A public health service runs central stores that supply its hospitals, mostly at night, when truck drivers are hard to find. It will tender for a driverless pallet stacker. The truck fetches a pallet from the floor, carries it along aisles shared with walking staff, and sets it on the first level of a rack, or brings it back. Another pallet may stand on the floor below that level. The framework covers about 200 trucks a year.

The truck must find its way without marks on the floor and show its task to people standing near. The service's own fitters will maintain it with hand tools, and the battery must come out without a crane. The stores are indoors and dry, at 5 to 40 °C, with sealed concrete floors. Bidders must meet ISO 3691-4, including emergency stops within a standing person's reach.

| Item | Target or limit |
|---|---|
| Payload | 2,000 kg, centred 600 mm from the fork heel |
| Pallet | 1,200 deep x 1,000 wide, no bottom boards; openings 100 high, from 75 to 395 mm either side of its middle |
| Rack beam, top | 1,300 mm; 50 mm clearance when setting down |
| Lifting speed, laden | at least 0.08 m/s |
| Travel speed, laden | at least 1.1 m/s |
| Floor | ramps to 4%, joints to 5 mm |
| Work between charges | 3.5 h at 20 pallets an hour, each lifted once and carried 60 m, with an empty return |
| Existing chargers, 24 V | two sprung contacts, 30 wide x 20 high, at 162 and 250 mm above the floor; docking error ±30 sideways, ±10 in height. Some bays have inductive transmitters centred at 425 mm |
| Length, width, height | 2,350, 1,100, 2,600 mm |
| Unladen mass | 1,300 kg |

## Design

**Two tonnes on a light truck**

The mass limit settles the layout first. A counterbalanced truck holds its load ahead of its front axle, at least 0.8 m out, which makes 1,600 kg·m. With 1,150 mm forks, the length limit leaves 1,200 mm for the body, so its own centre can lie about 0.7 m behind that axle. It would need 2,300 kg just to balance. I therefore put support legs under the forks. They enter the pallet's openings with the forks, and also those of a pallet standing below the rack level.

The 100 mm opening governs everything there. The fork's top is at 90 when lowered, the leg's top at 80, and the fork's roof clears the leg by 2 mm. The load rollers are 85 mm in diameter, so their crowns stand in a slot in the fork. The forks are 185 wide at 500 centres and keep at least 50 mm from the pallet's blocks.

The rollers' pivot lies 700 mm from the heel, so the load's centre is 100 mm inside it and the truck cannot tip over its toes at rest. Of the 19.6 kN payload, 18.2 kN goes to the legs. With the truck's own share I expect 11 kN a leg. Two rollers in a rocker take 5.5 kN each. The rocker swings ±5°, a 10 mm height difference between rollers, which follows a 5 mm step.

Each fork is an 8 mm channel with two 20 x 50 ribs. At the heel, 9.8 kN x 600 mm over about 52 cm³ gives 113 MPa in S355.

**Lifting 1.5 m under a 2.6 m limit**

Setting down needs 1,300 + 100 + 50 = 1,450 mm at the fork's top. I choose 1,600, a lift of 1,510. A ram moving the carriage directly would stand over 3 m tall when extended. A ram of half the stroke, with chains over sheaves on its head, fits a fixed mast 2,178 high.

The load, carriage and ram head need 21.7 kN at the forks. A 63 mm bore at 160 bar gives 49.9 kN, halved by the chains and less 5%: about 23.6 kN. That is only 9% in hand, and the relief valve at 170 bar leaves little more. The 9.4 L/min pump moves the ram at 50 mm/s and the forks at 100. Each of the two leaf chains carries about 10.9 kN against a breaking load of 66.7.

The ram's head has no guide. Taken as a 50 mm column held at the mast tie, 1,054 mm below the head at full lift, the rod buckles at π²EI/4L² = 140 kN. The relief valve limits the ram to 53 kN.

The load hangs 696 mm behind the chains. With the carriage that makes about 14.3 kNm, which the mast rollers, 480 apart, take at 15 kN each. Each 130 x 50 post, with 20 mm walls, sees 7.2 kNm from them and 0.7 from the chains' fixed ends, which over 113 cm³ makes 70 MPa. The chains' fixed ends also pull the mast upward. Four 16 mm dowels therefore join it to the chassis cheeks and carry at most an estimated 17 kN each, 85 MPa in shear. The screws only clamp. Shims take up the widths of the two weldments before the dowel holes are reamed.

**One wheel that must steer, grip and stop**

Two fixed driven wheels at the nose would turn the truck about a point on their own axle, and drag the load rollers sideways 1.36 m behind it. Swivelling load rollers for 11 kN do not fit into so low a leg. One steered wheel can turn to 90° and swing the truck about its rollers. Two casters steady the nose.

Three wheels in a rigid row would leave the driven one hanging over a dip. It therefore rides on parallel links, 135 long, which keep the steering axis upright over ±12 mm. The spring has a rate of 87 N/mm and is pressed in by 52 mm: 4.5 kN, between 3.5 and 5.5 over the travel. The unit itself adds about 0.9 kN.

At about 3,130 kg, a 4% ramp asks for 1.23 kN and rolling for 0.61 kN, together 212 Nm at the 230 mm wheel. The motor gives 7 Nm x 28 x 0.95, about 185 Nm, continuously and 460 for a short time, so a long ramp may overheat it. With the spring at its longest, the climb needs a grip of 0.42. That is available on dry concrete and not on a wet floor. At 3,000 rpm the truck runs at 1.29 m/s.

Turning the wheel on the spot takes about 0.7 x 6.4 kN x 23 mm, some 103 Nm. The steering servo gives 200 through its 35:1 head and the 18:96 gears. Pins stop the steering at ±95°, so the motor's leads cannot wind up. They hang free for 320 mm over the steering axis, a twist of about 300° a metre.

**Seeing, charging and wiring**

The navigation lidar looks out above 2,300 mm, over the mast. Two safety scanners under the nose and one between the legs watch the floor. Below a lift of 130 the fork plate blinds the rear one, so forks-first travel there is limited to 0.15 m/s into a pallet. Above 400 the limit is 0.3 m/s: the load's centre may stand 2.1 m high over rollers only 250 from the middle.

Two brass bars meet the dock's contacts, and a receiver behind the nose serves the inductive bays. Each has its own fuse and contactor, so the bars are dead while the receiver works. Leads to the carriage run over pulleys on the ram's head, beside the chains, and need no hanging loop.

**Making 200 a year**

That number suits cut plate and welding. Chassis, mast and carriage are S355, and the suspension's pivots are reamed after welding. The cover is vacuum-formed ABS, which needs only a one-sided tool. It asks for 2.5° of draft and generous radii, and leaves 4.3 mm of an 8 mm sheet. Fork toes are investment-cast, because they taper in two directions. Motors, gearbox, slewing ring, cylinder, power pack, bearings, battery and nearly all electronics are bought.

Load rollers, casters and the drive unit go in first. The mast is then lowered in, shimmed and dowelled, followed by ram, carriage and chains. Top frame, electrics, display, battery and cover come after. For service, six screws free the cover, which slides off forwards on two pins. The 70 kg battery slides sideways onto a trolley once its plugs, screws and catch are off.

**Against the brief**

- Payload: not shown yet. The thin 9% lifting margin rests on a guessed 5% loss, and the heel welds' fatigue isn't worked out; ram, pump or ribs may have to grow. Overload and tilt tests follow.
- Pallet and rack: met. The forks stop at about 1,590 mm; 1,450 is needed.
- Lifting speed: 0.10 m/s, to be tested laden.
- Travel speed: 1.29 m/s nose first with the forks in travel height; to be tested laden. Forks first it is 0.3 m/s.
- Ramps: open. The climb takes 15% more than the motor's continuous torque; the service must name its longest ramp, and the motor may need to be larger. Dry grip is to be tested. One braked wheel stops the laden truck in about 1 m on the level, and later on a descent, so the scanner fields must allow for it.
- Joints: the rocker and spring follow a 5 mm step, but starting against one takes 0.533 x 11 = 5.9 kN at the load rollers, and the drive peaks at 4.0. That is missed; a run-up must be worked out.
- Work between charges: each pallet takes about 20 Wh of driving and 15 Wh of lifting. With 0.24 kW for controls that is 0.94 kW, and 80% of 5.1 kWh lasts 4.3 h; to be tested.
- Chargers: met in width and height for the contacts, which need 45 mm either side of the middle and find 51 between screw heads. The service must say whether they reach past the bumper, 54 mm ahead of the bars. Inductive charging is to be tested.
- Size: met, at 2,108 x 992 x 2,341 mm.
- Mass: budgeted at 1,000 kg. Adding up the parts gives an estimate of 1,130, still inside the limit; to be weighed.
- Battery without a crane: met: about 0.2 kN slides it onto a trolley 64 mm high.
- Hand tools: enough for cover, battery and load rollers. The drive unit's 90 kg lift out upward; gear for that is still to be designed.
- Showing the task: met in front, by a 22 inch screen above the cover; a display for people behind must be added.
- Finding the way without floor marks: the lidar provides for it; to be tested in a store, as is work at 5 and 40 °C.
- ISO 3691-4: missed as it stands. The stop knobs sit only 300 mm above the floor, and stops at hand height must be added before a tender.

One more weak spot: the small rollers at the leg tips clear the floor by 12.5 mm, and a 4% ramp foot by about 1. Their 12 mm pins suit an unladen leg. A laden leg driven onto a higher obstacle, or onto a ramp foot with worn treads, would bend them, so they must be made stronger before release.

design.py (build123d, millimetres) builds the pieces and their assembly, and ends with product, the parts list, where each made piece names the folder of its shop programs. Its other words: bodies: what moves as one, the first standing still; joins: how the copies of a body hold; joints: a tree, each at 0 in the pose drawn; stops: copies that meet at the end of a range; loops: pins that close a linkage; couples: gears, screws, belts and cables; rolls: how it runs on the floor; springs: their two ends; cables: drawn only; order: each copy with the way it comes from, and how far; show: about six seconds of the product at work; along: threaded on before the wire is fixed; carries: the load of its use; yearly: how many are made in a year; spec: the ratings, loads, sizes and flows of such a product; drives: what moves each axis; tools: tool points with their payload; unit: two parts of one bought reducer or screw. Part 1 of 6:

FILE: design.py
"""Driverless 2 t pallet stacker. x runs across, the nose points to -y, the forks to +y; y = 0 is the back of the housing."""
import functools
import math
from collections import namedtuple

from build123d import *


def sin(a):
    return math.sin(math.radians(a))


def cos(a):
    return math.cos(math.radians(a))


def tan(a):
    return math.tan(math.radians(a))


def pair(points):
    """The points and their mirror images across the truck."""
    return [(s * p[0], *p[1:]) for s in SIDES for p in points]


def symmetric(half):
    """A closed outline from its right half."""
    return [*half, *[(-x, y) for x, y in reversed(half)]]


def grid(dx, dy, x=0, y=0):
    return [(x + i * dx / 2, y + j * dy / 2) for i in SIDES for j in SIDES]


def circle_of(count, diameter, start=0, x=0, y=0):
    return [(x + diameter / 2 * cos(start + 360 * k / count), y + diameter / 2 * sin(start + 360 * k / count)) for k in range(count)]


SIDES = (-1, 1)
UP, DOWN, FRONT, REAR, LEFT, RIGHT = (0, 0, 1), (0, 0, -1), (0, -1, 0), (0, 1, 0), (-1, 0, 0), (1, 0, 0)
PITCH = {3: 0.5, 4: 0.7, 5: 0.8, 6: 1, 8: 1.25, 10: 1.5, 12: 1.75, 16: 2}
CLEAR = {3: 3.4, 4: 4.5, 5: 5.5, 6: 6.6, 8: 9, 10: 11, 12: 13.5, 16: 17.5}
SINK = 2.24  # ISO 10642 head over its thread
RUNNING, TIGHT = 0.04, 0.02
PIN_D, BUSH_D = 20, 23  # pivot pins run in PTFE-lined bushes, ISO 3547

# ---- Cover
HALF_W, NOSE_Y, HEM_Z, KNEE_Z, TOP_Z = 428, -615, 88, 400, 1129
CORNER_R, BROW_R, BELLY_R, LEAN = 115, 200, 3000, 5.5
DRAFT = 2.5  # sides and top taper toward the nose
SHELL_SHEET, SHELL_WALL = 8, 4.3  # the sheet, and the wall that forming leaves of it
FACE_Y, FACE_Z, FACE_LEAN, FACE_HALF, FACE_R, FACE_BROW, DECK_Z = -603, 523, 6.5, 250, 135, 190, 1104
RAMP, LIP_R, FOOT_R = 40, 14, 4
BOND, SEAM = 0.1, 0.5  # adhesive under skirt and panel, and the gap at a trimmed rim
SKIRT_T, BAND_Z, BAND_TOP, BAND_LOW = 2, 345, 964, 680
BAND_SHOULDER, BAND_WAIST, BAND_HIP, BAND_HEEL = (-352, 165), (-474, 160), (-58, 50), (-165, 400)  # y of each corner, and its radius
PANEL_T, PANEL_MARGIN, GUIDE_W, GUIDE_TOP = 3, 4, 14, 235
EYE_X, EYE_UP, EYE_W, EYE_H, EYE_R = 94, 305, 146, 68, 9
LAMP_W, LAMP_H, LAMP_PITCH, LAMP_PLUG, LAMP_STAND, BOARD_T = 176, 56, 164, (66, -20), 14, 1.6
BUTTON_D, BUTTONS = 16, [(-73, 837), (-128, 837), (-183, 837), (-128, 785)]
MARKER_Y, MARKER_Z, MARKER_W, MARKER_H = -10, 823, 14, 66
STATUS_HOLE, STATUS_D, STATUS_GRIP, STATUS_LIP, STATUS_L, STATUS_Z, STATUS_TURN = 12.5, 8, 0.5, 1.5, 16, 108, 25
BLOCK, BLOCK_Z = 30, (300, 600, 950)
COVER_PIN_D, COVER_PIN_L, COVER_PIN_Z = 12, 50, 990  # the cover hangs on two pins while its screws are out
COVER_PLUG_Y, COVER_PLUG_Z = -42, 720  # its leads meet in one plug, which mates as it slides home
CHARGE_Z, CHARGE_W, CHARGE_H, CHARGE_T, CHARGE_R = 206, 192, 168, 35, 8
BAR_W, BAR_H, BAR_T, BAR_R, BAR_EDGE, BAR_PITCH, BAR_SUNK, BAR_PLAY, BAR_SCREW_X = 156, 52, 20, 6, 2, 88, 14, 0.2, 58
LID_AT, LID, LID_NOTCH = (-166, 700), (130, 120, 12), (90, 8)  # on the right side, over the charging socket
LID_OPENING, LID_MAGNET_D, LID_MAGNET_T, LID_MAGNET_PITCH = 76, 8, 4, 112
VENT_AT, VENT_D = (-98, 837), 6
DOCK_X, DOCK_D, DOCK_L = -112, 8, 56  # the eye that sees the charger

# ---- Display
DISPLAY_HALF, DISPLAY_Y, DISPLAY_DEPTH, DISPLAY_TOP, DISPLAY_R, DISPLAY_EDGE = 308, -75, 66, 1595, 120, 10
DISPLAY_LOW, TONGUE_Z, TONGUE_HALF = 1131, 1110, 242
BEZEL_SHEET, BEZEL_WALL = 4, 3.3
SCREEN_W, SCREEN_H, SCREEN_Z, SCREEN_R = 480, 294, 1340, 4
CAMERA_Z, CAMERA_D, MIC_X, MIC_D = 1548, 16, 26, 5
BACK_T, BACK_R, FOOT_HALF, FOOT_LOW, VESA = 4, 5, 232, 1045, 100  # the screen hangs on VESA 100
DISPLAY_SCREWS, DISPLAY_BLOCK_Z, DISPLAY_LEAD, DISPLAY_LEAD_D = pair([(130, 1068), (205, 1068)]), (1190, 1450), (170, 1150), 28

# ---- Chassis weldment, all but legs and cheeks
BASE_Z, BASE_T, BASE_HALF, BASE_FRONT, WELL_D = 38, 20, 405, -590, 316
FLOOR_Z = BASE_Z + BASE_T
BULKHEAD_T, WALL_T, WALL_X, CROSS_Y, CROSS_TOP, HORN_W, HORN_TOP = 8, 10, 372, -215, 700, 40, 1040
BAY_X, BAY_T, BAY_FRONT, BAY_LOW, BAY_TOP = 162, 20, -575, 530, 612
SHELF_Z, SHELF_T, SHELF_X = 190, 12, 390
LEG_X, LEG_W, LEG_ROOT_W, LEG_Z, LEG_T, LEG_ROOT_END, LEG_END, SLOT_W, SLOT_Y = 250, 120, 160, 20, 60, 191, 1295, 90, 866
LEG_TOP, SILL_T, SILL_END = LEG_Z + LEG_T, 50, 185
CHEEK_T, CHEEK_W, CHEEK_LOW, CHEEK_TOP, CHEEK_BORE, CHEEK_SUNK = 30, 180, 30, 865, 50, 23
CHEEK_HOLE, CHEEK_LEAD_IN, MAST_WASHER_T = 24, 5, 6  # the holes let the mast lie 4 off either way until it is dowelled
CHEEK_X, CHEEK_Y = LEG_X + LEG_ROOT_W / 2, BULKHEAD_T + CHEEK_W / 2
MAST_SCREW_Z = (235, 811)
DOWEL_D, MAST_DOWEL_L, MAST_DOWEL_Z, MAST_DOWEL_SUNK = 16, 40, (130, 756), 0.5  # four dowels bear the mast, 17 kN each at most; the screws only clamp it
STOP_W, STOP_H, STOP_DEPTH, STOP_SCREWS = 84, 60, 50, 68
BUMPER_HALF, BUMPER_FRONT, BUMPER_R, BUMPER_T, EDGE_W, EDGE_H, EDGE_SLOT = 474, -658, 160, 6, 34, 30, 12
BUMPER_SCREWS, BUMPER_SLOT, BUMPER_SLOT_AT = pair([(392, -40), (392, -240), (250, -555)]), (80, 20), (250, -612)
GROMMET_D, GROMMET_BORE, GLAND_D, GLAND_BORE, GLAND_THREAD, GLAND_BODY, GLAND_NUT = 40, 28, 32, 24, 14, 28, 5
PACK_X, PACK_Z, PACK_SCREWS, PULLEY_X = 278, 487, 82, 108
HOSE_HOLE, HEAD_HOLE, SCREEN_HOLE = (52, PACK_Z), (235, 893), (DISPLAY_LEAD[0], 1015)
LOOM_HOLES, LIFT_HOLES = pair([(160, PACK_Z)]), pair([(PULLEY_X, 893)])
GLANDS = [*LOOM_HOLES, *LIFT_HOLES, HEAD_HOLE, SCREEN_HOLE]
BATTERY_LEADS, BAY_LEAD = [(-180, 660), (22, 660)], (-535, 240)
STOP_LEAD, STOP_LEAD_D = (396, 235), 20

# ---- Bogies and entry rollers
BOGIE_Y, ROLLER_PITCH, ROLLER_D, ROLLER_W, TREAD_T = 978, 118, 85, 66, 9
AXLE_Z, AXLE_D, ROCKER_T, ROCKER_H, ROCKER_IN, BOGIE_SWING = ROLLER_D / 2, 20, 10, 42, 34, 5
ROLLER_BEARING = (20, 47, 14)  # 6204
BOGIE_STOP_T, BOGIE_STOP_H, BOGIE_STOP_L = 10, 10, 140
AXLE_L, AXLE_PIN_D, AXLE_PIN_L = 2 * (ROCKER_IN + ROCKER_T), 4, 40  # the axles slide out when their spring pins are driven out
BOGIE_STOP_Z = AXLE_Z + ROLLER_PITCH / 2 * sin(BOGIE_SWING) + ROCKER_H / 2
ENTRY_Y, ENTRY_Z, ENTRY_D, ENTRY_W, ENTRY_PIN = 1276, 45, 65, 88, 12  # it stands ahead of the leg's end and below its sole

# ---- Mast
POST_X, POST_Y, POST_W, POST_DEPTH, POST_WALL, POST_TOP = 325, 115, 50, 130, 20, 2178
POST_FRONT, POST_BACK, POST_IN = POST_Y - POST_DEPTH / 2, POST_Y + POST_DEPTH / 2, POST_X - POST_W
SHIM_W, SHIM_SLOT, SHIM_T = 75, 21, CHEEK_X - POST_X  # 5 a side; packs of 2 to 8 take up the two weldments' widths
STIFFENER_T, STIFFENER_W, STIFFENER_TOP = 25, 40, 540
TIE_Z, TIE_T, TIE_FRONT, TIE_BACK, TIE_RING, TIE_PLAY = 805, 60, 12, 80, 54, 1.5
CONDUIT, CONDUIT_WALL, CONDUIT_X, CONDUIT_Z = 20, 2, 284, (960, 2110)
TOP_T, TOP_HALF, TOP_FRONT, PAD_BACK, STRIP_BACK = 30, 378, -25, 88, 25
HEAD_Z = POST_TOP + TOP_T
BEAM_Y, BEAM_T, BEAM_HALF, BEAM_LOW, BEAM_HOLE_X, BEAM_HOLE_Z, BEAM_HOLE_D = -5, 12, 307, 2082, 261, 2156, 32
GUSSET_LOW, GUSSET_R = 1975, 190
END_W, END_L, END_H, END_SCREWS, END_BORE, END_SUNK = 50, 134, 35, 110, 18, 11
SWITCH_Y, SWITCH_SCREWS, SWITCH_W, SWITCH_L, SWITCH_T, SWITCH_GRIP = 55, 78, 25, 88, 13, 8  # on the tip of the left post's front flange

# ---- Lidar head
TRAY_HALF, TRAY_FRONT, TRAY_BACK, TRAY_R, TRAY_EDGE = 167, -122, BEAM_Y - BEAM_T, 80, 16
HEAD_SHEET, HEAD_WALL, HEAD_DRAFT, CAP_GAP = 4, 3, 3, 1
TRAY_PILLAR, CAP_PILLAR, PILLAR_STUD, PILLAR_BORE = 65, 85, 8, 12
TRAY_LOW, CAP_TOP, CAP_INSET, CAP_EDGE = POST_TOP - TRAY_PILLAR - HEAD_WALL, HEAD_Z + CAP_PILLAR + HEAD_WALL, 2, 46
LIDAR_Y, LIDAR_D, OPTIC_D, LIDAR_TOP = 4, 102, 72, 2331
GUARD_D, GUARD_T, GUARD_Z, SPACER_D, SPACER_WALL = 155, 4, 2333, 6, 0.8
GUARD_POSTS = grid(124, 62, 0, LIDAR_Y)
TRAY_SCREWS, LIDAR_SCREWS, HEAD_LEAD, BEACON_LEAD_Z = pair([(42, -38)]), [(-30, 28), (30, 28), (0, -34)], (85, 12), 2145
BEACON_Y, BEACON_Z, BEACON_D = -68, 2069, 64

# ---- Ram and chains
LIFT = 1510
STROKE = LIFT / 2
BARREL_D, RAM_BORE, ROD_D, BARREL_BASE, PISTON_L, GLAND_L, PORT_Z = 76, 63, 50, 40, 45, 70, 104
BREATHER_D, BREATHER_PITCH, BREATHER_STUD, BREATHER_WAY, BREATHER_Z = 9.73, 0.907, 6, 3, 940  # G1/8; it vents the room over the piston
SHEAVE_Z, SHEAVE_X, SHEAVE_W, SHEAVE_D, TREAD_D, TREAD_W, SHEAVE_WEB = 1164, 69, 40, 144, 119, 26, 64
SHEAVE_BEARING = (35, 72, 17)  # 6207
BEARING_CORNER, JOURNAL_FILLET = 1.1, 1  # the corner of its bore, ISO 15, and the largest fillet that this clears
CHAIN_R, CHAIN_PITCH, CHAIN_H, CHAIN_PIN, CHAIN_PAIR = 67, 15.875, 15, 6, 4.9  # leaf chain LH1044, ISO 4347: 4 x 4 plates in pairs, 66.7 kN
HUB_D, HUB_HALF, COLLAR_D, HUB_FLAT, SPIGOT_D, SPIGOT_L = 78, 45, 44, 30, 36, 55
PULLEY_W, PULLEY_D, PULLEY_BORE, LEAD_D = 18, 150, 16, 8
KEEPER_W, KEEPER_T, KEEPER_R, KEEPER_SCREWS = 40, 8, 78, pair([(30, 0)])  # it stands 6 over the sheaves' flanges and 3 over the pulleys'
TENSIONER_ARM, TENSIONER_H, TENSIONER_STUD = 24, 140, 12
ANCHOR_D, ANCHOR_HEAD, ANCHOR_SHANK, ANCHOR_SLOT, ANCHOR_SLOT_DEPTH, ANCHOR_PIN_Z = 28, 40, 100, 5.4, 18, 33
ANCHOR_SET = 36  # the carriage's anchors stand so far above their bar; they level the forks and take up two pitches of wear
CIRCLIP = {35: (33, 1.5, 1.6), 16: (12, 1.3, 1.35), 6: (4, 0.7, 0.75)}  # DIN 471 and DIN 6799: groove diameter, ring, groove width

# ---- Carriage and forks
FORK_L, FORK_W, FORK_H, FORK_T, FORK_TOP, FORK_BEND = 1150, 185, 65, 8, 90, 12
HEEL_Y, FORK_LOW = 278, FORK_TOP - FORK_H
TOE_L, TOE_TAPER, TOE_RISE, TOE_WINDOW = 138, 13, 30, 24
TOE_Y = HEEL_Y + FORK_L - TOE_L
FORK_SLOT_W, FORK_SLOT_L, FORK_SLOT_R = 96, 216, 20
RIB_T, RIB_H, RIB_L, RIB_Z = 20, 50, 800, 20  # 113 MPa at the heel under the rated load
APRON_T, APRON_HALF, APRON_TOP, APRON_CHAMFER, NOTCH_R = 60, 355, 285, 45, 6
APRON_Y = HEEL_Y - APRON_T
SIDE_X, SIDE_T, SIDE_FRONT, SIDE_LOW, SIDE_TOP = 240, 25, 75, 90, 660
MAST_ROLLER_Z, MAST_ROLLER_D, MAST_ROLLER_W, MAST_ROLLER_OUT = (130, 610), 89.5, 30, 7.5  # combined bearings
STUB_D, STUB_L, STUB_PEG_D, STUB_PEG_AT, STUB_WASHER = 45, 20, 6, 33.5, 5
THRUST_D, THRUST_W, THRUST_PLAY, ROLLER_SHIMS = 26, 18, 0.2, 3  # the shim packs, 0 to 6 thick, set the thrust rollers to the webs
THRUST_X = POST_X - POST_WALL - THRUST_PLAY - THRUST_D / 2
ANCHOR_BAR_Z, ANCHOR_BAR_T, ANCHOR_BAR_Y = 160, 30, 160
CROSS_TIE_T, CROSS_TIE_H = 20, 80
READER_Z = SIDE_TOP - CROSS_TIE_H / 2
PALLET_CAMERA_Z, TIP_SENSOR_Y, TIP_SCREWS, MAGNET_Z = 226, 85, 30, 560
SWITCH_LIFTS = (400, 1500)  # slowdown and top limit: each switch flips as the magnet passes it, and stays so until the magnet comes back
SWITCH_Z, SWITCH_FACE = [MAGNET_Z + lift for lift in SWITCH_LIFTS], SWITCH_T - POST_IN
MAGNET_W, MAGNET_L, MAGNET_T, MAGNET_GAP, MAGNET_SET = 16, 40, 20, 6, 3  # it faces the switches across this gap; slots set it either way
MAGNET_X, MAGNET_SCREWS_Z = -SIDE_X - SIDE_T / 2, [MAGNET_Z + s * (MAGNET_L / 2 + 8) for s in SIDES]
WIRE_ENCODER_AT, WIRE_OFFSET, WIRE_END, REAR_SCANNER_AT = (-122, 150), 20, 6, (120, 80)
JUNCTIONS_AT, LEAD_CLAMPS_AT = pair([(170, PALLET_CAMERA_Z)]), pair([(PULLEY_X, 272)])
WIRE_AT = (WIRE_ENCODER_AT[0], WIRE_ENCODER_AT[1] + WIRE_OFFSET)
DUCT, DUCT_WALL, DUCT_X = 10, 1, 178  # guards the tip sensor's lead inside each fork
FORK_LEAD = (DUCT_X, RIB_Z + RIB_H + DUCT / 2)
CLIP_X, CLIP_Z, CLIP_D, CLIP_REACH = 45, 125, 12, 14
CLIP_SCREWS = pair([(CLIP_X, CLIP_Z - CLIP_REACH)])

# ---- Drive unit and its suspension
DRIVE_Y, WHEEL_D, WHEEL_W, WHEEL_SCREWS = -385, 230, 70, circle_of(5, 80, 90)
WHEEL_Z, STEER_RANGE = WHEEL_D / 2, 95  # to its stops; the controller keeps within 92.5
HELICAL_RATIO, BEVEL_RATIO, GEAR_OFFSET, HEAD_LOW, FLANGE_Z = 4, 7, 70, 240, 290
MODULE, RING_TEETH, PINION_TEETH, GEAR_W, BACKLASH = 3, 96, 18, 30, 0.2
RACE_D, RING_BORE, SEAT_Z, SEAT_T, RACE_SUNK, RACE_PLAY = 225, 168, 338, 20, 3, 0.05
SEAT_TOP = SEAT_Z + SEAT_T
RING_CIRCLE, RING_SUNK, RING_BORES = 254, 11, 18
RING_SCREWS, RACE_SCREWS, MOTOR_SCREWS = circle_of(8, RING_CIRCLE, 22.5), circle_of(8, 196, 22.5), grid(60, 120)
PINION_TURN = -13 * 360 / RING_TEETH
PINION_AT = circle_of(1, MODULE * (RING_TEETH + PINION_TEETH), PINION_TURN)[0]
PINION_BORE, KEY_W, KEY_TOP, SERVO_FLANGE, SERVO_SCREWS, SERVO_PILOT = 16, 5, 10.3, 80, 66, 50  # DIN 6885 key 5 x 5
MOTOR_D, MOTOR_L, BRAKE_D, BRAKE_L = 160, 260, 110, 50
MOTOR_PILOT, MOTOR_PILOT_L, MOTOR_PILOT_PLAY = 110, 3.5, 0.02  # spigot 110 j6 in H7, as on an IEC 60072 flange; it sets the first stage's centres
BRAKE_SCREWS = circle_of(3, 92, 90)
LUG_D, LUG_H, LUG_FLOOR, HOME_GAP, STEER_STOP_L = 24, 15, 5, 2, 35
HOME_AT = RING_SCREWS[3]  # a lug on this screw is under the switch when the wheel is straight, and meets a stop at each lock
STOP_TURN = STEER_RANGE + 2 * math.degrees(math.asin((LUG_D + DOWEL_D) / 2 / RING_CIRCLE))
STEER_STOPS = [tuple(Vector(*HOME_AT).rotate(Axis.Z, s * STOP_TURN))[:2] for s in SIDES]
LINK_L, LINK_Z, LINK_W, LINK_T, LINK_SWING = 135, (400, 580), 56, 20, 5
LINK_TUBE_W, LINK_TUBE_H, LINK_TUBE_WALL, LINK_TUBE_AT = 60, 40, 6, 11  # the box lies round the pivots' axis, so that the reamer passes through it
LINK_GAP, LINK_PLAY = 3, 0.2  # each gap takes a thrust washer that is picked to leave this play
PIVOT_Y, PIVOT_FLANGE, PIVOT_RIM, PIVOT_SCREW_AT = DRIVE_Y + LINK_L, 58, 6, 18
SEAT_HALF, UPRIGHT_T, UPRIGHT_W = BAY_X - LINK_T - 2 * LINK_GAP, BAY_T, 60
SPRING_Y, SPRING_D, SPRING_WIRE, SPRING_COILS, SPRING_FREE, BRIDGE_T = -528, 80, 12, 7.5, 224, 20
SPRING_L, TRAVEL = BAY_LOW - SEAT_TOP, LINK_L * sin(LINK_SWING)
GUIDE_D, GUIDE_STUD, GUIDE_STEM = 50, 20, 100  # the stem reaches through the free spring and the bridge, so that its nut can wind them down
BRIDGE_SCREWS = pair([(BAY_X + BAY_T / 2, -555), (BAY_X + BAY_T / 2, -495)])
CASTER_X, CASTER_Y, CASTER_D, CASTER_W, CASTER_TRAIL, CASTER_SCREWS = 295, -400, 150, 54, 30, (92, 110)
SCANNER_AT, SCANNER_EYE, SCANNER_TURN, SCANNER_PITCH = (345, -540), 17, -35, 40
SCANNER_SCREWS = circle_of(2, SCANNER_PITCH, SCANNER_TURN, *SCANNER_AT)

# ---- Supply and controls
BATTERY_W, BATTERY_D, BATTERY_H, BATTERY_Y, BATTERY_HUMP, HATCH_TOP = 640, 170, 380, -112, 20, 472
BATTERY_PITCH = (676, 120)
BATTERY_SCREWS = grid(*BATTERY_PITCH, 0, BATTERY_Y)
BATTERY_KEY, BATTERY_KEY_D, BATTERY_KEY_L = (-BATTERY_PITCH[0] / 2, BATTERY_Y), 12, 30  # only the battery's left foot has a slot for it
SLIDE_X, SLIDE_W, SLIDE_T, SLIDE_SCREWS, SLIDE_SUNK, SLIDE_SLEEVE = (-360, 400), 28, 6, (-250, 0, 250, 375), 0.5, 16
SLIDES_Y, BATTERY_Z = [BATTERY_Y + s * BATTERY_PITCH[1] / 2 for s in SIDES], FLOOR_Z + SLIDE_T
CATCH_W, CATCH_T, CATCH_Z, CATCH_SCREWS = 120, 6, (450, 515), [(BATTERY_Y + s * 40, 498) for s in SIDES]
BOARD_AT, BOARD_W, BOARD_H, BOARD_SCREWS, BOARD_STAND = (260, 975), 140, 90, (130, 80), 10
BOARD_PLUGS = [(x, y) for y in (-34, 34) for x in (-48, -24, 0, 24, 48)]
RACK_T, RACK_HALF, RACK_Z = 6, 370, (745, 1040)
RACK_SCREWS = pair([(352, 770), (352, 1015)])
EAR, EAR_T = 9, 4
Unit = namedtuple("Unit", "w h depth")
COMPUTER, SAFETY, NETWORK, CONVERTER = Unit(190, 120, 60), Unit(160, 120, 75), Unit(60, 100, 45), Unit(120, 70, 40)
CONTACTOR, LINE_CONTACTOR, FUSES, PRECHARGE = Unit(50, 70, 55), Unit(70, 80, 55), Unit(120, 80, 55), Unit(60, 40, 30)
CAN_HUB, PROTECTOR, TERMINALS, TERMINAL_COUNT = Unit(110, 40, 35), Unit(110, 56, 35), Unit(126, 44, 35), 24
INVERTER, STEER_DRIVE, PUMP_DRIVE, MINUS_BAR = Unit(124, 220, 75), Unit(110, 130, 45), Unit(170, 90, 55), Unit(170, 40, 25)
RECEIVER, INERTIAL, SPEAKER, READER, PALLET_CAMERA = Unit(250, 150, 20), Unit(40, 40, 22), Unit(80, 80, 35), Unit(70, 56, 36), Unit(106, 70, 40)
WIRE_ENCODER, JUNCTION, LEAD_CLAMP, REAR_SCANNER = Unit(50, 60, 60), Unit(60, 40, 45), Unit(20, 20, 46), Unit(80, 80, 40)
COVER_PLUG, CHARGE_SOCKET = Unit(60, 26, -COVER_PLUG_Y / 2), Unit(50, 26, 12)
CONTROL_ROW, TERMINAL_ROW, POWER_ROW = BOARD_AT[1], 878, 795
COMPUTER_AT, SAFETY_AT, NETWORK_AT = [(x, CONTROL_ROW) for x in (-219, -8, 138)]
CAN_HUB_AT, PROTECTOR_AT, PRECHARGE_AT, TERMINALS_AT = [(x, TERMINAL_ROW) for x in (-230, -85, 42, 200)]
CONTACTORS_AT, FUSES_AT, LINE_AT = [(x, POWER_ROW) for x in (-290, -206, 290)], [(x, POWER_ROW) for x in (-87, 171)], (42, POWER_ROW)
INVERTER_AT, STEER_DRIVE_AT, CONVERTER_AT, INERTIAL_AT, RECEIVER_AT = (-278, 400), (-278, 615), (-78, 655), (100, 655), (0, 425)
WALL_UNITS = [(STEER_DRIVE, STEER_DRIVE_AT), (INERTIAL, INERTIAL_AT), (CONVERTER, CONVERTER_AT)]
BAY_UNIT_AT, CHARGE_SOCKET_AT = (-525, 390), (LID_AT[0], 680)
FAN_AT, FAN_W, FAN_SCREWS, SPEAKER_AT = (-190, 965), 120, 105, (-20, 965)
CHARGE_SCREWS, CHARGE_BORE, CHARGE_SUNK = pair([(75, CHARGE_Z)]), 14, 10
BAR_Z, BAR_SLEEVE, BAR_SLEEVE_L, BAR_HOLE = [CHARGE_Z + s * BAR_PITCH / 2 for s in SIDES], 16, 35, 16.5  # each lug is clamped to its bar through brass, clear of the nose plate
LUG_WINDOW, CABLE_LUG_T, CABLE_LUG_L, CABLE_LUG_D = (120, 148, 15), 3, 33, 12

# ---- What holds the loom
CLAMP, WAY_D, WAY_PITCH = Unit(60, 24, 42), 12.4, 16
CLAMP_WAYS = [(k * WAY_PITCH, row * WAY_PITCH) for row in (1, 2) for k in (-1, 0, 1)]  # across the clamp, and above its foot
LOOM_BAR, LOOM_BAR_HALF, LOOM_BAR_Z, LOOM_PILLAR, LOOM_STUD, LOOM_BORE = 20, 365, 950, 120, 14, 16  # its middle clamp hangs on the steering axis
LOOM_FEET, LOOM_CLAMPS_AT = pair([(RACK_SCREWS[-1][0], LOOM_BAR_Z)]), [(x, LOOM_BAR_Z) for x in (INVERTER_AT[0], 0, PACK_X)]
BAY_CLAMP_AT, BRIDGE_CLAMP_AT = (-432, 514), (-100, -531)
MOTOR_CLAMP, MOTOR_CLAMP_Y, MOTOR_PILLAR, MOTOR_PILLAR_STUD = Unit(CLAMP.w, CLAMP.depth, CLAMP.h), 58, 90, 12
MOTOR_WAYS = [(x, 1.5 * WAY_PITCH - up) for x, up in CLAMP_WAYS]
LOOM_Z, ENTRY_STRIP, ENTRY_STRIPS_X, ENTRY_SCREW_Z = RACK_Z[1] + 20, Unit(170, 34, 20), (-205, 0, 205), RACK_Z[1] - 10
ENTRY_WAYS, ENTRY_SCREWS_X = [(k - 3.5) * 20 for k in range(8)], (-60, 60)
LOOM_CLIPS = [(-21, 540), (-50, 570)]  # where the stop boxes' leads and the bumper's pass the side walls


def block_x(inner_half):
    return inner_half - (BLOCK / 2 + BOND) / cos(DRAFT)


COVER_X, COVER_PLUG_X = block_x(HALF_W - SHELL_WALL), -block_x(HALF_W - SHELL_WALL + COVER_PLUG_Y * tan(DRAFT))
COVER_SCREWS, COVER_PINS = pair([(COVER_X, z) for z in BLOCK_Z]), pair([(COVER_X, COVER_PIN_Z)])
BEZEL_SCREWS = pair([(block_x(DISPLAY_HALF - BEZEL_WALL), z) for z in DISPLAY_BLOCK_Z])

# ---- Drilled holes, each in its piece's own coordinates
Bore = namedtuple("Bore", "at way d depth kind blind sink fine", defaults=("plain", False, 0, None))


def through(points, t, d, kind="plain", sink=0):
    """Holes through a plate that lies on z = 0."""
    return [Bore((u, v, t), DOWN, d, t, kind, False, sink) for u, v in points]


def ears(unit, *centres):
    return [(x + s * (unit.w / 2 + EAR), y) for x, y in centres for s in SIDES]


def upright_ears(unit, x, y):
    return [(x, y + s * (unit.w / 2 + EAR)) for s in SIDES]


def shifted(points, x=0, y=0):
    return [(u + x, v + y) for u, v in points]


BASE_HOLES = (through(BUMPER_SCREWS, BASE_T, 8, "tap") + through(BATTERY_SCREWS, BASE_T, 10, "tap") + through([BATTERY_KEY], BASE_T, BATTERY_KEY_D, "ream")
              + through([(x, y) for y in SLIDES_Y for x in SLIDE_SCREWS], BASE_T, 5, "tap"))
SLIDE_HOLES = through([(x, 0) for x in SLIDE_SCREWS], SLIDE_T, CLEAR[5], sink=5 * SINK + 2 * SLIDE_SUNK)
COVER_PLUG_EARS, CHARGE_SOCKET_EARS = upright_ears(COVER_PLUG, COVER_PLUG_X, COVER_PLUG_Z), ears(CHARGE_SOCKET, CHARGE_SOCKET_AT)
LOOM_CLIP_SCREWS = shifted(LOOM_CLIPS, -CLIP_REACH)
SIDE_WALL_HOLES = through(CATCH_SCREWS, WALL_T, 8, "tap") + through(CHARGE_SOCKET_EARS, WALL_T, 4, "tap") + through(LOOM_CLIP_SCREWS, WALL_T, 6, "tap")
BULKHEAD_HOLES = (through(DISPLAY_SCREWS, BULKHEAD_T, 8, "tap") + through(COVER_PINS, BULKHEAD_T, COVER_PIN_D, "ream") + through(COVER_PLUG_EARS, BULKHEAD_T, 6, "tap")
                  + through(grid(FAN_SCREWS, FAN_SCREWS, *FAN_AT) + ears(SPEAKER, SPEAKER_AT), BULKHEAD_T, 4, "tap"))
WALL_EARS = [p for unit, at in WALL_UNITS for p in ears(unit, at)]
CROSS_HOLES = (through(RACK_SCREWS + LOOM_FEET, WALL_T, 8, "tap") + through(ears(INVERTER, INVERTER_AT), WALL_T, 6, "tap")
               + through(WALL_EARS, WALL_T, 4, "tap"))


def pivot_holes(y):
    return through([(y, z) for z in LINK_Z], BAY_T, PIN_D, "ream") + through([(y, z + PIVOT_SCREW_AT) for z in LINK_Z], BAY_T, 8, "tap")


BAY_PIVOTS, UPRIGHT_HOLES = pivot_holes(PIVOT_Y), pivot_holes(0)
BAY_HOLES = (through(upright_ears(PUMP_DRIVE, *BAY_UNIT_AT), BAY_T, 6, "tap") + through(ears(CLAMP, BAY_CLAMP_AT), BAY_T, 4, "tap")
             + [Bore((y, BAY_LOW, BAY_T / 2), FRONT, 10, 20, "tap", True) for x, y in BRIDGE_SCREWS if x > 0])
NOSE_HOLES = (through(CHARGE_SCREWS, WALL_T, 6, "tap") + through(ears(RECEIVER, RECEIVER_AT), WALL_T, 4, "tap")
              + [Bore((DOCK_X, CHARGE_Z, WALL_T), DOWN, DOCK_D, WALL_T, "tap", fine=1)])
SHELF_HOLES = through(grid(*CASTER_SCREWS, CASTER_X, CASTER_Y), SHELF_T, 10, "tap") + through(SCANNER_SCREWS, SHELF_T, CLEAR[5]) + through([SCANNER_AT], SHELF_T, 14)
PIN_SET_X = (LEG_W + SLOT_W) / 4
LEG_HOLES = [Bore((LEG_W / 2, BOGIE_Y, AXLE_Z - LEG_Z), LEFT, PIN_D, LEG_W, "ream"), Bore((LEG_W / 2, ENTRY_Y, ENTRY_Z - LEG_Z), LEFT, ENTRY_PIN, LEG_W, "ream"),
             Bore((PIN_SET_X, BOGIE_Y, LEG_T), DOWN, 6, LEG_TOP - AXLE_Z - 5, "tap"), Bore((PIN_SET_X, ENTRY_Y, LEG_T), DOWN, 6, LEG_TOP - ENTRY_Z - 3, "tap")]
SILL_EARS = ears(WIRE_ENCODER, WIRE_ENCODER_AT) + upright_ears(REAR_SCANNER, *REAR_SCANNER_AT)
SILL_HOLES = [Bore((0, POST_Y, 0), UP, CLEAR[12], SILL_T, sink=12 * SINK)] + [Bore((x, y, SILL_T), DOWN, 5, 12, "tap", True) for x, y in SILL_EARS]
CHEEK_HOLES = (through([(0, z) for z in MAST_SCREW_Z], CHEEK_T, CHEEK_HOLE)
               + [Bore((s * STOP_SCREWS / 2, MAST_SCREW_Z[0], CHEEK_T), DOWN, 5, 12, "tap", True) for s in SIDES])
CHEEK_DOWELS = [Bore((0, z, 0), UP, DOWEL_D, MAST_DOWEL_L - POST_WALL + 2, "ream", True) for z in MAST_DOWEL_Z]


def post_dowels(side):
    return [Bore((-side * POST_WALL, CHEEK_Y - POST_Y, z - LEG_TOP), (side, 0, 0), DOWEL_D, POST_WALL, "ream") for z in MAST_DOWEL_Z]


def post_holes(side):
    """A post stands on z = 0 with the back of its web at x = 0."""
    holes = [Bore((0, CHEEK_Y - POST_Y, z - LEG_TOP), (-side, 0, 0), 16, POST_WALL, "tap") for z in MAST_SCREW_Z]
    holes += [Bore((-side * POST_W / 2, s * END_SCREWS / 2, POST_TOP - LEG_TOP), DOWN, 10, 20, "tap", True) for s in SIDES]
    if side < 0:
        holes += [Bore((POST_W, SWITCH_Y - POST_Y, z + s * SWITCH_SCREWS / 2 - LEG_TOP), LEFT, 4, 10, "tap", True) for z in SWITCH_Z for s in SIDES]
    return holes


TENSIONERS_AT = pair([(PULLEY_X + TENSIONER_ARM, POST_Y - CHAIN_R)])
TIE_HOLES = through(pair([(SHEAVE_X, POST_Y - CHAIN_R)]), TIE_T, CLEAR[16]) + [Bore((x, y, TIE_T), DOWN, 8, TENSIONER_STUD + 2, "tap", True) for x, y in TENSIONERS_AT]
END_AT = pair([(POST_X - POST_W / 2, POST_Y)])
TOP_SCREWS = [(x, y + s * END_SCREWS / 2) for x, y in END_AT for s in SIDES]
TOP_HOLES = (through(TOP_SCREWS, TOP_T, CLEAR[10]) + through(LIDAR_SCREWS, TOP_T, CLEAR[5]) + through([HEAD_LEAD], TOP_T, 20)
             + [Bore((x, y, z), way, 4, PILLAR_STUD + 2, "tap", True) for points, z, way in ((GUARD_POSTS, TOP_T, DOWN), (TRAY_SCREWS, 0, UP)) for x, y in points])
TRAY_HOLES = [Bore((x, y, TRAY_LOW), UP, d, HEAD_WALL) for x, y, d in [(0, BEACON_Y, CLEAR[12]), *[(*p, CLEAR[4]) for p in TRAY_SCREWS]]]
CAP_HOLES = [Bore((x, y, CAP_TOP), DOWN, CLEAR[4], HEAD_WALL) for x, y in GUARD_POSTS]
APRON_SCREWS = ears(PALLET_CAMERA, (0, PALLET_CAMERA_Z)) + ears(JUNCTION, *JUNCTIONS_AT) + ears(LEAD_CLAMP, *LEAD_CLAMPS_AT) + CLIP_SCREWS
APRON_HOLES = [Bore((x, z, APRON_T), DOWN, 6, 12, "tap", True) for x, z in APRON_SCREWS] + through(pair([FORK_LEAD]), APRON_T, DUCT - 2 * DUCT_WALL, sink=DUCT)
SIDE_HOLES = through([(POST_Y, z) for z in MAST_ROLLER_Z], SIDE_T, STUB_D, "bore") + through([(POST_Y, z + STUB_PEG_AT) for z in MAST_ROLLER_Z], SIDE_T, STUB_PEG_D)
MAGNET_HOLES = [Bore((SIDE_FRONT, z, SIDE_T / 2), RIGHT, 4, 10, "tap", True) for z in MAGNET_SCREWS_Z]
ANCHOR_BAR_HOLES = through(pair([(SHEAVE_X, POST_Y + CHAIN_R)]), ANCHOR_BAR_T, CLEAR[16]) + [Bore((*WIRE_AT, 0), UP, 4, WIRE_END + 2, "tap", True)]
CROSS_TIE_HOLES = through(ears(READER, (0, 0)), CROSS_TIE_T, 4, "tap")
TOE_HOLES = [Bore((0, TIP_SENSOR_Y + s * TIP_SCREWS / 2, FORK_H), DOWN, CLEAR[4], FORK_T, sink=4 * SINK) for s in SIDES]
ROCKER_HOLES = (through(pair([(ROLLER_PITCH / 2, 0)]), ROCKER_T, AXLE_D, "ream") + through([(0, 0)], ROCKER_T, BUSH_D, "ream")
                + [Bore((s * ROLLER_PITCH / 2, ROCKER_H / 2, ROCKER_T / 2), FRONT, AXLE_PIN_D, ROCKER_H) for s in SIDES])
AXLE_HOLES = [Bore((0, AXLE_D / 2, z), FRONT, AXLE_PIN_D, AXLE_D) for z in (ROCKER_T / 2, AXLE_L - ROCKER_T / 2)]
SEAT_HOLES = (through(RACE_SCREWS, SEAT_T, CLEAR[10]) + through(grid(SERVO_SCREWS, SERVO_SCREWS, *PINION_AT), SEAT_T, 6, "tap") + through(STEER_STOPS, SEAT_T, DOWEL_D, "ream")
              + through([(0, SPRING_Y - DRIVE_Y)], SEAT_T, 16, "tap") + [Bore((*HOME_AT, SEAT_T), DOWN, 12, SEAT_T, "tap", fine=1)])
SERVO_SEAT = through([PINION_AT], SEAT_T, SERVO_PILOT, "bore")
SEAT_CLAMPS = through([(-110, -110), (-65, 110), (120, -55)], SEAT_T, CLEAR[6])  # they hold it on the mill's fixture
LINK_HOLES = through([(0, 0), (-LINK_L, 0)], LINK_T, BUSH_D, "ream")
PIVOT_HOLES = through([(0, PIVOT_SCREW_AT)], PIVOT_RIM, CLEAR[8])
BRIDGE_HOLES = through(BRIDGE_SCREWS, BRIDGE_T, CLEAR[10]) + through([(0, SPRING_Y)], BRIDGE_T, 19) + through(upright_ears(CLAMP, *BRIDGE_CLAMP_AT), BRIDGE_T, 4, "tap")
RACK_UNITS = [(COMPUTER, COMPUTER_AT), (SAFETY, SAFETY_AT), (NETWORK, NETWORK_AT), (PRECHARGE, PRECHARGE_AT), (LINE_CONTACTOR, LINE_AT),
              (CAN_HUB, CAN_HUB_AT), (PROTECTOR, PROTECTOR_AT), (TERMINALS, TERMINALS_AT), *[(CONTACTOR, p) for p in CONTACTORS_AT], *[(FUSES, p) for p in FUSES_AT]]
RACK_EARS = [p for unit, at in RACK_UNITS for p in ears(unit, at)]
ENTRY_SCREWS, MOTOR_CLAMP_EARS = [(x + dx, ENTRY_SCREW_Z) for x in ENTRY_STRIPS_X for dx in ENTRY_SCREWS_X], ears(MOTOR_CLAMP, (0, MOTOR_CLAMP_Y))
RACK_HOLES = through(RACK_EARS + ENTRY_SCREWS, RACK_T, 4, "tap") + through(grid(*BOARD_SCREWS, *BOARD_AT), RACK_T, 3, "tap")
LOOM_BAR_HOLES = through(shifted(LOOM_FEET, 0, -LOOM_BAR_Z), LOOM_BAR, CLEAR[8]) + through(shifted(ears(CLAMP, *LOOM_CLAMPS_AT), 0, -LOOM_BAR_Z), LOOM_BAR, 4, "tap")
HUB_HOLES = [Bore((0, HUB_D / 2, 0), FRONT, 8, (HUB_D - SPIGOT_D) / 2 + 4, "tap")] + [Bore((-HUB_FLAT, 0, x), RIGHT, 8, 16, "tap", True) for x, y in KEEPER_SCREWS]
KEEPER_HOLES = through(KEEPER_SCREWS, KEEPER_T, CLEAR[8])
ANCHOR_HOLES = [Bore((ANCHOR_D / 2, 0, ANCHOR_PIN_Z), LEFT, CHAIN_PIN, ANCHOR_D, "ream")]
BLOCK_FACE = Plane((0, 0, 0), (cos(DRAFT), 0, -sin(DRAFT)), (sin(DRAFT), 0, cos(DRAFT)))
BLOCK_HOLES = [Bore((0, 0, 0), tuple(BLOCK_FACE.z_dir), 6, 16, "tap", True)]
PIN_BLOCK_HOLES = [Bore((0, 0, 0), tuple(BLOCK_FACE.z_dir), COVER_PIN_D + 0.5, BLOCK + 1, sink=COVER_PIN_D + 4)]
BAR_HOLES = [Bore((0, 0, 0), UP, 8, 13, "tap", True)] + through(pair([(BAR_SCREW_X, 0)]), BAR_T, CLEAR[6], sink=6 * SINK)
CHARGE_HOLES = [Bore((x, y, CHARGE_T - BAR_SUNK), DOWN, 6, 17, "tap", True) for x, y in grid(2 * BAR_SCREW_X, BAR_PITCH)]


# ---- Modelling helpers; they work on the piece that is being built
def facing(point, way):
    """A place whose z axis points along way."""
    return Location(Plane(point, z_dir=way))


def level(z, x=0, y=0):
    return Pos(x, y, z)


def across(y, x=0, z=0):
    """For a plate drawn in x and z; its thickness runs from y toward the nose."""
    return Location(Plane((x, y, z), RIGHT, FRONT))


def along(x, y=0, z=0, side=1):
    """For a plate drawn in y and z; its thickness runs from x toward that side."""
    return Location(Plane((x, y, z), (0, side, 0), (side, 0, 0)))


def both(x, t, y=0, z=0):
    """A plate of thickness t on each side of the truck, outward from x."""
    return [along(-x - t, y, z), along(x, y, z)]


def box(x0, x1, y0, y1, z0, z1, mode=Mode.ADD):
    with Locations(((x0 + x1) / 2, (y0 + y1) / 2, (z0 + z1) / 2)):
        Box(abs(x1 - x0), abs(y1 - y0), abs(z1 - z0), mode=mode)


def disc(d, z0, z1, points=((0, 0),), mode=Mode.ADD):
    with Locations(*[(x, y, (z0 + z1) / 2) for x, y in points]):
        Cylinder(d / 2, abs(z1 - z0), mode=mode)


def peg(d, point, way, length, mode=Mode.ADD):
    with Locations(facing(point, way)):
        Cylinder(d / 2, length, align=(Align.CENTER, Align.CENTER, Align.MIN), mode=mode)


def outline(points, radii=None):
    """A polygon; radii maps corners, by their number, to their rounding."""
    with BuildSketch() as s:
        with BuildLine():
            Polyline(*points, close=True)
        make_face()
        for k, r in (radii or {}).items():
            fillet(s.vertices().sort_by_distance((*points[k], 0))[0], r)
    return s.sketch


def spin(profile, mode=Mode.ADD):
    """Revolves an outline of (radius, z) about z."""
    revolve(Plane.XZ * outline(profile), Axis.Z, mode=mode)


def pilot_depth(hole):
    return hole.depth + 3 * PITCH[hole.d]


def drill(holes):
    for h in holes:
        start = Vector(h.at) - Vector(h.way)
        peg(h.d, start, h.way, h.depth + (1 if h.blind else 2), Mode.SUBTRACT)
        if h.blind and h.kind == "tap":
            peg(round(h.d - PITCH[h.d], 1), h.at, h.way, pilot_depth(h), Mode.SUBTRACT)
        if h.sink:
            with Locations(facing(h.at, h.way)):
                Cone(h.sink / 2, 0, h.sink / 2, align=(Align.CENTER, Align.CENTER, Align.MIN), mode=Mode.SUBTRACT)


def cut_out(d, points):
    with Locations(*points):
        Circle(d / 2, mode=Mode.SUBTRACT)


def window(w, h, r, points):
    with Locations(*points):
        RectangleRounded(w, h, r, mode=Mode.SUBTRACT)


# ---- Cover
FACE = Plane((0, FACE_Y, FACE_Z), RIGHT, (0, -cos(FACE_LEAN), sin(FACE_LEAN)))
FACE_TURN = 90 - FACE_LEAN - DRAFT
CORNER_AT = (HALF_W - CORNER_R / cos(DRAFT) + (NOSE_Y + CORNER_R) * tan(DRAFT), NOSE_Y + CORNER_R)


def brow(y0, z0, lean, top):
    """Where a front that leans back from (y0, z0) meets a top that falls from that height."""
    z = (top + (y0 - z0 * tan(lean)) * tan(DRAFT)) / (1 - tan(lean) * tan(DRAFT))
    return y0 + (z - z0) * tan(lean), z


FACE_UP = (brow(FACE_Y, FACE_Z, FACE_LEAN, DECK_Z)[1] - FACE_Z) / cos(FACE_LEAN) - FACE_BROW * tan(FACE_TURN / 2)
BROW_AXIS = Axis(FACE.from_local_coords((0, FACE_UP, -FACE_BROW)), LEFT)
PANEL_HALF = FACE_HALF - PANEL_MARGIN
PANEL_DECK = (DISPLAY_Y - BROW_AXIS.position.Y) / cos(DRAFT)
EYES = pair([(EYE_X, EYE_UP)])
LAMP_OPENING, CHARGE_OPENING, SCREEN_OPENING = (EYE_W - 8, EYE_H - 8, EYE_R), (CHARGE_W + 2, CHARGE_H + 2, CHARGE_R + 1), (SCREEN_W + 1, SCREEN_H + 1, SCREEN_R + 0.5)
LAMP_WINDOWS = [(x, FACE.from_local_coords((x, up, 0)).Z) for x, up in EYES]


def flank(side, out=0, y=0, z=0):
    """A place on the cover's side, so far outside it; its x axis runs along the side, its y axis up."""
    return Plane((side * (HALF_W + y * tan(DRAFT)), y, z), (sin(DRAFT), side * cos(DRAFT), 0), (side * cos(DRAFT), -sin(DRAFT), 0)).offset(out)


def status_place(side, out=0):
    way = Vector(side * cos(STATUS_TURN), -sin(STATUS_TURN), 0)
    return Plane(Vector(side * CORNER_AT[0], CORNER_AT[1], STATUS_Z) + way * (CORNER_R + out), UP, way)


def cover_holes(out, depth):
    """For the buttons, the marker lamps' leads, the status lamps, the docking eye and the vent."""
    spots = [(flank(-1, out, y, z), BUTTON_D + 0.5) for y, z in BUTTONS] + [(status_place(s, out), STATUS_HOLE) for s in SIDES]
    spots += [(flank(s, out, MARKER_Y, MARKER_Z), 6) for s in SIDES] + [(Plane((DOCK_X, NOSE_Y - out, CHARGE_Z), RIGHT, FRONT), DOCK_D + 3)]
    spots += [(flank(1, out, y, z), VENT_D) for count, d in ((6, 36), (12, 70)) for y, z in circle_of(count, d, 0, *VENT_AT)]
    return [Bore(tuple(p.origin), tuple(-p.z_dir), d, depth) for p, d in spots]


LID_MAGNETS = [flank(1, 0, y, z) for y, z in circle_of(2, LID_MAGNET_PITCH, 0, *LID_AT)]

UNDER_LID = [(flank(1, 0, *CHARGE_SOCKET_AT), LID_OPENING), *[(p, LID_MAGNET_D + BOND) for p in LID_MAGNETS]]
SHELL_HOLES = cover_holes(0, SHELL_WALL + 1) + [Bore(tuple(p.origin), tuple(-p.z_dir), d, SHELL_WALL + 1) for p, d in UNDER_LID]
SKIRT_HOLES = cover_holes(BOND + SKIRT_T, SKIRT_T + 1)


def recess(t):
    """The bed of the black panel, from the chin over the brow to the back; t deeper for the shell's inside."""
    grow = t * tan(RAMP / 2)
    floor = FACE.offset(-t)
    with BuildPart() as p:
        with BuildSketch(floor) as s:
            with Locations((0, -grow)):
                Rectangle(2 * (FACE_HALF + grow), FACE_UP + 200, align=(Align.CENTER, Align.MIN))
            fillet(s.vertices().group_by(Axis.Y)[0], FACE_R + grow)
        extrude(amount=45, taper=RAMP - 90)
        fillet(p.faces().sort_by(Axis(floor.origin, floor.z_dir))[0].edges(), FOOT_R + t)
        split(bisect_by=Plane(BROW_AXIS.position, floor.x_dir, floor.y_dir), keep=Keep.BOTTOM)
        end = p.faces().sort_by(Axis(floor.origin, floor.y_dir))[-1]
        revolve(end, BROW_AXIS, FACE_TURN)
        extrude(end.rotate(BROW_AXIS, FACE_TURN), amount=520, dir=(0, cos(DRAFT), sin(DRAFT)))
    return p.part


def plan(out, back, front):
    """The cover seen from above, so far outside it."""
    half = HALF_W + out / cos(DRAFT)
    return symmetric([(half + back * tan(DRAFT), back), (half + front * tan(DRAFT), front)])


@functools.cache
def envelope(t, past):
    """The cover as a solid, t inside its skin; it runs on past the back and the hem."""
    low, front, knee = HEM_Z - past, NOSE_Y + t, KNEE_Z + (BELLY_R - t) * tan(LEAN / 2)
    top = TOP_Z - t / cos(DRAFT)
    side = [(past, low), (past, top + past * tan(DRAFT)), brow(front, knee, LEAN, top), (front, knee), (front, low)]
    with BuildPart() as p:
        extrude(Plane.YZ * outline(side, {2: BROW_R - t, 3: BELLY_R - t}), amount=HALF_W + 20, both=True)
        extrude(outline(plan(-t, past + 10, NOSE_Y - 50)), amount=TOP_Z + 50, dir=UP, mode=Mode.INTERSECT)
        flanks = p.faces().sort_by(Axis.X)
        fillet([e for f in (flanks[0], flanks[-1]) for e in f.edges() if e.center().Y < past - 1 and e.center().Z > low + 1], CORNER_R - t)
        add(recess(t), mode=Mode.SUBTRACT)
        fillet([e for e in p.edges(Select.NEW) if e.center().Y < past - 1], LIP_R - t)
    return p.part


def make_shell():
    with BuildPart() as p:
        add(envelope(0, 20))
        add(envelope(SHELL_WALL, 40), mode=Mode.SUBTRACT)
        split(bisect_by=Plane.XZ.offset(SEAM))
        split(bisect_by=Plane.XY.offset(HEM_Z))
        with BuildSketch(Plane.XZ.offset(-BROW_AXIS.position.Y - FACE_BROW / 2)):
            with Locations(*LAMP_WINDOWS):
                RectangleRounded(*LAMP_OPENING)
            with Locations((0, CHARGE_Z)):
                RectangleRounded(*CHARGE_OPENING)
        extrude(amount=2 * FACE_BROW, mode=Mode.SUBTRACT)
        drill(SHELL_HOLES)
    return p.part


def band():
    """The skirt seen from the side."""
    points = [(0, BAND_TOP), (BAND_SHOULDER[0], BAND_TOP), (BAND_WAIST[0], BAND_Z), (NOSE_Y - 50, BAND_Z), (NOSE_Y - 50, HEM_Z), (BAND_HEEL[0], HEM_Z), (BAND_HIP[0], BAND_LOW), (0, BAND_LOW)]
    return outline(points, {1: BAND_SHOULDER[1], 2: BAND_WAIST[1], 5: BAND_HEEL[1], 6: BAND_HIP[1]})


def make_skirt():
    with BuildPart() as p:
        for out, back, mode in ((BOND + SKIRT_T, 10, Mode.ADD), (BOND, 20, Mode.SUBTRACT)):
            extrude(outline(plan(out, back, NOSE_Y - out), {1: CORNER_R + out, 2: CORNER_R + out}), amount=TOP_Z, dir=UP, mode=mode)
        extrude(Plane.YZ * band(), amount=HALF_W + 20, both=True, mode=Mode.INTERSECT)
        with BuildSketch(Plane.XZ.offset(-NOSE_Y)):
            with Locations((0, CHARGE_Z)):
                RectangleRounded(*CHARGE_OPENING)
        extrude(amount=10, both=True, mode=Mode.SUBTRACT)
        with BuildSketch(flank(1, 0, *LID_AT)):
            RectangleRounded(*LID)
        extrude(amount=10, mode=Mode.SUBTRACT)
        drill(SKIRT_HOLES)
    return p.part


def make_socket_lid():
    """Lies on the shell in the skirt's window; a fingertip lifts it at the notch."""
    w, h, r = LID[0] - 2 * SEAM, LID[1] - 2 * SEAM, LID[2] - SEAM
    with BuildPart() as p:
        with BuildSketch():
            RectangleRounded(w, h, r)
            window(LID_NOTCH[0], 2 * LID_NOTCH[1], 4, [(0, -h / 2)])
        extrude(amount=SKIRT_T)
    return p.part


def chin(inset, top):
    """The U round the bottom of the recess."""
    half = PANEL_HALF - inset
    radius = FACE_R - PANEL_MARGIN - inset
    return outline(symmetric([(half, top), (half, PANEL_MARGIN + inset)]), {1: radius, 2: radius})


def panel_face(top):
    with BuildSketch() as s:
        add(chin(GUIDE_W + 0.5, top))
        add(outline(symmetric([(PANEL_HALF, GUIDE_TOP + 0.5), (PANEL_HALF, top)])))
        window(EYE_W + 0.6, EYE_H + 0.6, EYE_R + 0.3, EYES)
    return s.sketch


def make_nose_panel():
    """Lies on z = 0 at the chin and bends down over the brow."""
    axis = Axis((0, FACE_UP, -FACE_BROW - BOND), LEFT)
    with BuildPart() as p:
        extrude(panel_face(FACE_UP), amount=PANEL_T, dir=UP)
        end = p.faces().sort_by(Axis.Y)[-1]
        revolve(end, axis, FACE_TURN)
        extrude(end.rotate(axis, FACE_TURN), amount=PANEL_DECK)
    return p.part


def make_light_guide():
    with BuildPart() as p:
        with BuildSketch():
            add(chin(0, GUIDE_TOP))
            add(chin(GUIDE_W, GUIDE_TOP + 10), mode=Mode.SUBTRACT)
        extrude(amount=PANEL_T, dir=UP)
    return p.part


def make_lamp_window():
    with BuildPart() as p:
        with BuildSketch():
            RectangleRounded(EYE_W, EYE_H, EYE_R)
        extrude(amount=PANEL_T)
    return p.part


def wall_block(holes):
    """Bonded to a drafted wall by its +x side; its mitred end is square to the truck."""
    with BuildPart() as p:
        box(-BLOCK / 2, BLOCK / 2, -BLOCK / 2, BLOCK / 2, -5, BLOCK)
        split(bisect_by=BLOCK_FACE)
        drill(holes)
    return p.part


def make_cover_block():
    return wall_block(BLOCK_HOLES)


def make_pin_block():
    return wall_block(PIN_BLOCK_HOLES)


def block_place(x, y, z):
    return Location(Plane((x, y, z), (math.copysign(1, x), 0, 0), FRONT)) * Location(BLOCK_FACE).inverse()


def make_charge_block():
    with BuildPart() as p:
        with BuildSketch():
            RectangleRounded(CHARGE_W, CHARGE_H, CHARGE_R)
        extrude(amount=CHARGE_T)
        with BuildSketch(Plane.XY.offset(CHARGE_T)):
            with GridLocations(0, BAR_PITCH, 1, 2):
                RectangleRounded(BAR_W + 2 * BAR_PLAY, BAR_H + 2 * BAR_PLAY, BAR_R + BAR_PLAY)
        extrude(amount=-BAR_SUNK, mode=Mode.SUBTRACT)
        disc(BAR_HOLE, 0, CHARGE_T, [(0, z - CHARGE_Z) for z in BAR_Z], Mode.SUBTRACT)
        drill(CHARGE_HOLES)
        with Locations(*[(x, 0, CHARGE_T) for x, z in CHARGE_SCREWS]):
            CounterBoreHole(CLEAR[6] / 2, CHARGE_BORE / 2, CHARGE_SUNK)
    return p.part


def make_charge_bar():
    with BuildPart() as p:
        with BuildSketch():
            RectangleRounded(BAR_W, BAR_H, BAR_R)
        extrude(amount=BAR_T)
        chamfer(p.faces().sort_by(Axis.Z)[-1].edges(), BAR_EDGE)
        drill(BAR_HOLES)
    return p.part


def make_bumper_plate():
    inner = [(BASE_HALF - 35, 0), (BASE_HALF - 35, -275), (BASE_HALF + 5, -275), (BASE_HALF + 5, -525), (BAY_X + 60, -525), (BAY_X + 60, BAY_FRONT)]
    with BuildPart() as p:
        with BuildSketch():
            add(outline(symmetric([(BUMPER_HALF, BUMPER_FRONT), (BUMPER_HALF, 0), *inner]), {0: BUMPER_R, 15: BUMPER_R}))
            cut_out(CLEAR[8], BUMPER_SCREWS)
            window(*BUMPER_SLOT, 8, pair([BUMPER_SLOT_AT]))
        extrude(amount=BUMPER_T, dir=UP)
    return p.part


def make_bumper_edge():
    with BuildPart() as p:
        with BuildLine() as path:
            FilletPolyline((BUMPER_HALF, 0), (BUMPER_HALF, BUMPER_FRONT), (-BUMPER_HALF, BUMPER_FRONT), (-BUMPER_HALF, 0), radius=BUMPER_R)
        with BuildSketch(Plane.XZ):
            with Locations((BUMPER_HALF - EDGE_SLOT + EDGE_W / 2, 0)):
                RectangleRounded(EDGE_W, EDGE_H, 13)
            with Locations((BUMPER_HALF - EDGE_SLOT, 0)):
                Rectangle(2 * EDGE_SLOT, BUMPER_T, mode=Mode.SUBTRACT)
        sweep(path=path.line)
    return p.part


# ---- Display
def display_outline(inset=0):
    run = (DISPLAY_LOW - TONGUE_Z) / tan(RAMP)
    points = symmetric([(TONGUE_HALF, TONGUE_Z), (TONGUE_HALF + run, DISPLAY_LOW), (DISPLAY_HALF, DISPLAY_LOW), (DISPLAY_HALF, DISPLAY_TOP)])
    shape = outline(points, {0: 16, 1: 8, 2: 14, 3: DISPLAY_R, 4: DISPLAY_R, 5: 14, 6: 8, 7: 16})
    return offset(shape, -inset, mode=Mode.PRIVATE) if inset else shape


@functools.cache
def bezel_body(t, past=0):
    """The bezel as a solid, t inside its skin; it runs on past its rim."""
    with BuildPart() as p:
        extrude(Pos(0, 0, -past) * display_outline(t - past * tan(DRAFT)), amount=DISPLAY_DEPTH + past - t, dir=UP, taper=DRAFT)
        fillet(p.faces().sort_by(Axis.Z)[-1].edges(), DISPLAY_EDGE - t)
    return p.part


BEZEL_HOLES = [Bore((x, CAMERA_Z, DISPLAY_DEPTH), DOWN, d, BEZEL_WALL + 1) for x, d in ((0, CAMERA_D + 0.5), (-MIC_X, MIC_D), (MIC_X, MIC_D))]


def make_bezel():
    with BuildPart() as p:
        add(bezel_body(0))
        add(bezel_body(BEZEL_WALL), mode=Mode.SUBTRACT)
        split(bisect_by=Plane.XY.offset(SEAM))
        with BuildSketch():
            with Locations((0, SCREEN_Z)):
                RectangleRounded(*SCREEN_OPENING)
        extrude(amount=DISPLAY_DEPTH, mode=Mode.SUBTRACT)
        drill(BEZEL_HOLES)
    return p.part


BACK_ROOT = TONGUE_Z + BACK_T + BACK_R


def back_face():
    """The upright part of the display's back, above its foot."""
    with BuildSketch() as s:
        add(outline(symmetric([(DISPLAY_HALF, DISPLAY_LOW), (DISPLAY_HALF, DISPLAY_TOP)]), {0: 14, 1: DISPLAY_R, 2: DISPLAY_R, 3: 14}))
        add(outline(symmetric([(FOOT_HALF, BACK_ROOT), (FOOT_HALF, DISPLAY_LOW)])))
        cut_out(CLEAR[6], BEZEL_SCREWS)
        cut_out(CLEAR[4], grid(VESA, VESA, 0, SCREEN_Z))
        cut_out(DISPLAY_LEAD_D, [DISPLAY_LEAD])
    return s.sketch


def make_display_back():
    """Its front lies on z = 0; its foot runs back over the cover and down behind the bulkhead."""
    reach, r, big = DISPLAY_Y - BULKHEAD_T, BACK_R, BACK_R + BACK_T
    foot = [(TONGUE_Z + big + 1, 0), (TONGUE_Z, 0), (TONGUE_Z, reach), (FOOT_LOW, reach), (FOOT_LOW, reach - BACK_T), (TONGUE_Z + BACK_T, reach - BACK_T),
            (TONGUE_Z + BACK_T, -BACK_T), (TONGUE_Z + big + 1, -BACK_T)]
    with BuildPart() as p:
        extrude(back_face(), amount=BACK_T, dir=DOWN)
        extrude(Plane.YZ * outline(foot, {1: big, 2: r, 5: big, 6: r}), amount=FOOT_HALF, both=True)
        disc(CLEAR[8], reach - BACK_T, reach, DISPLAY_SCREWS, Mode.SUBTRACT)
    return p.part
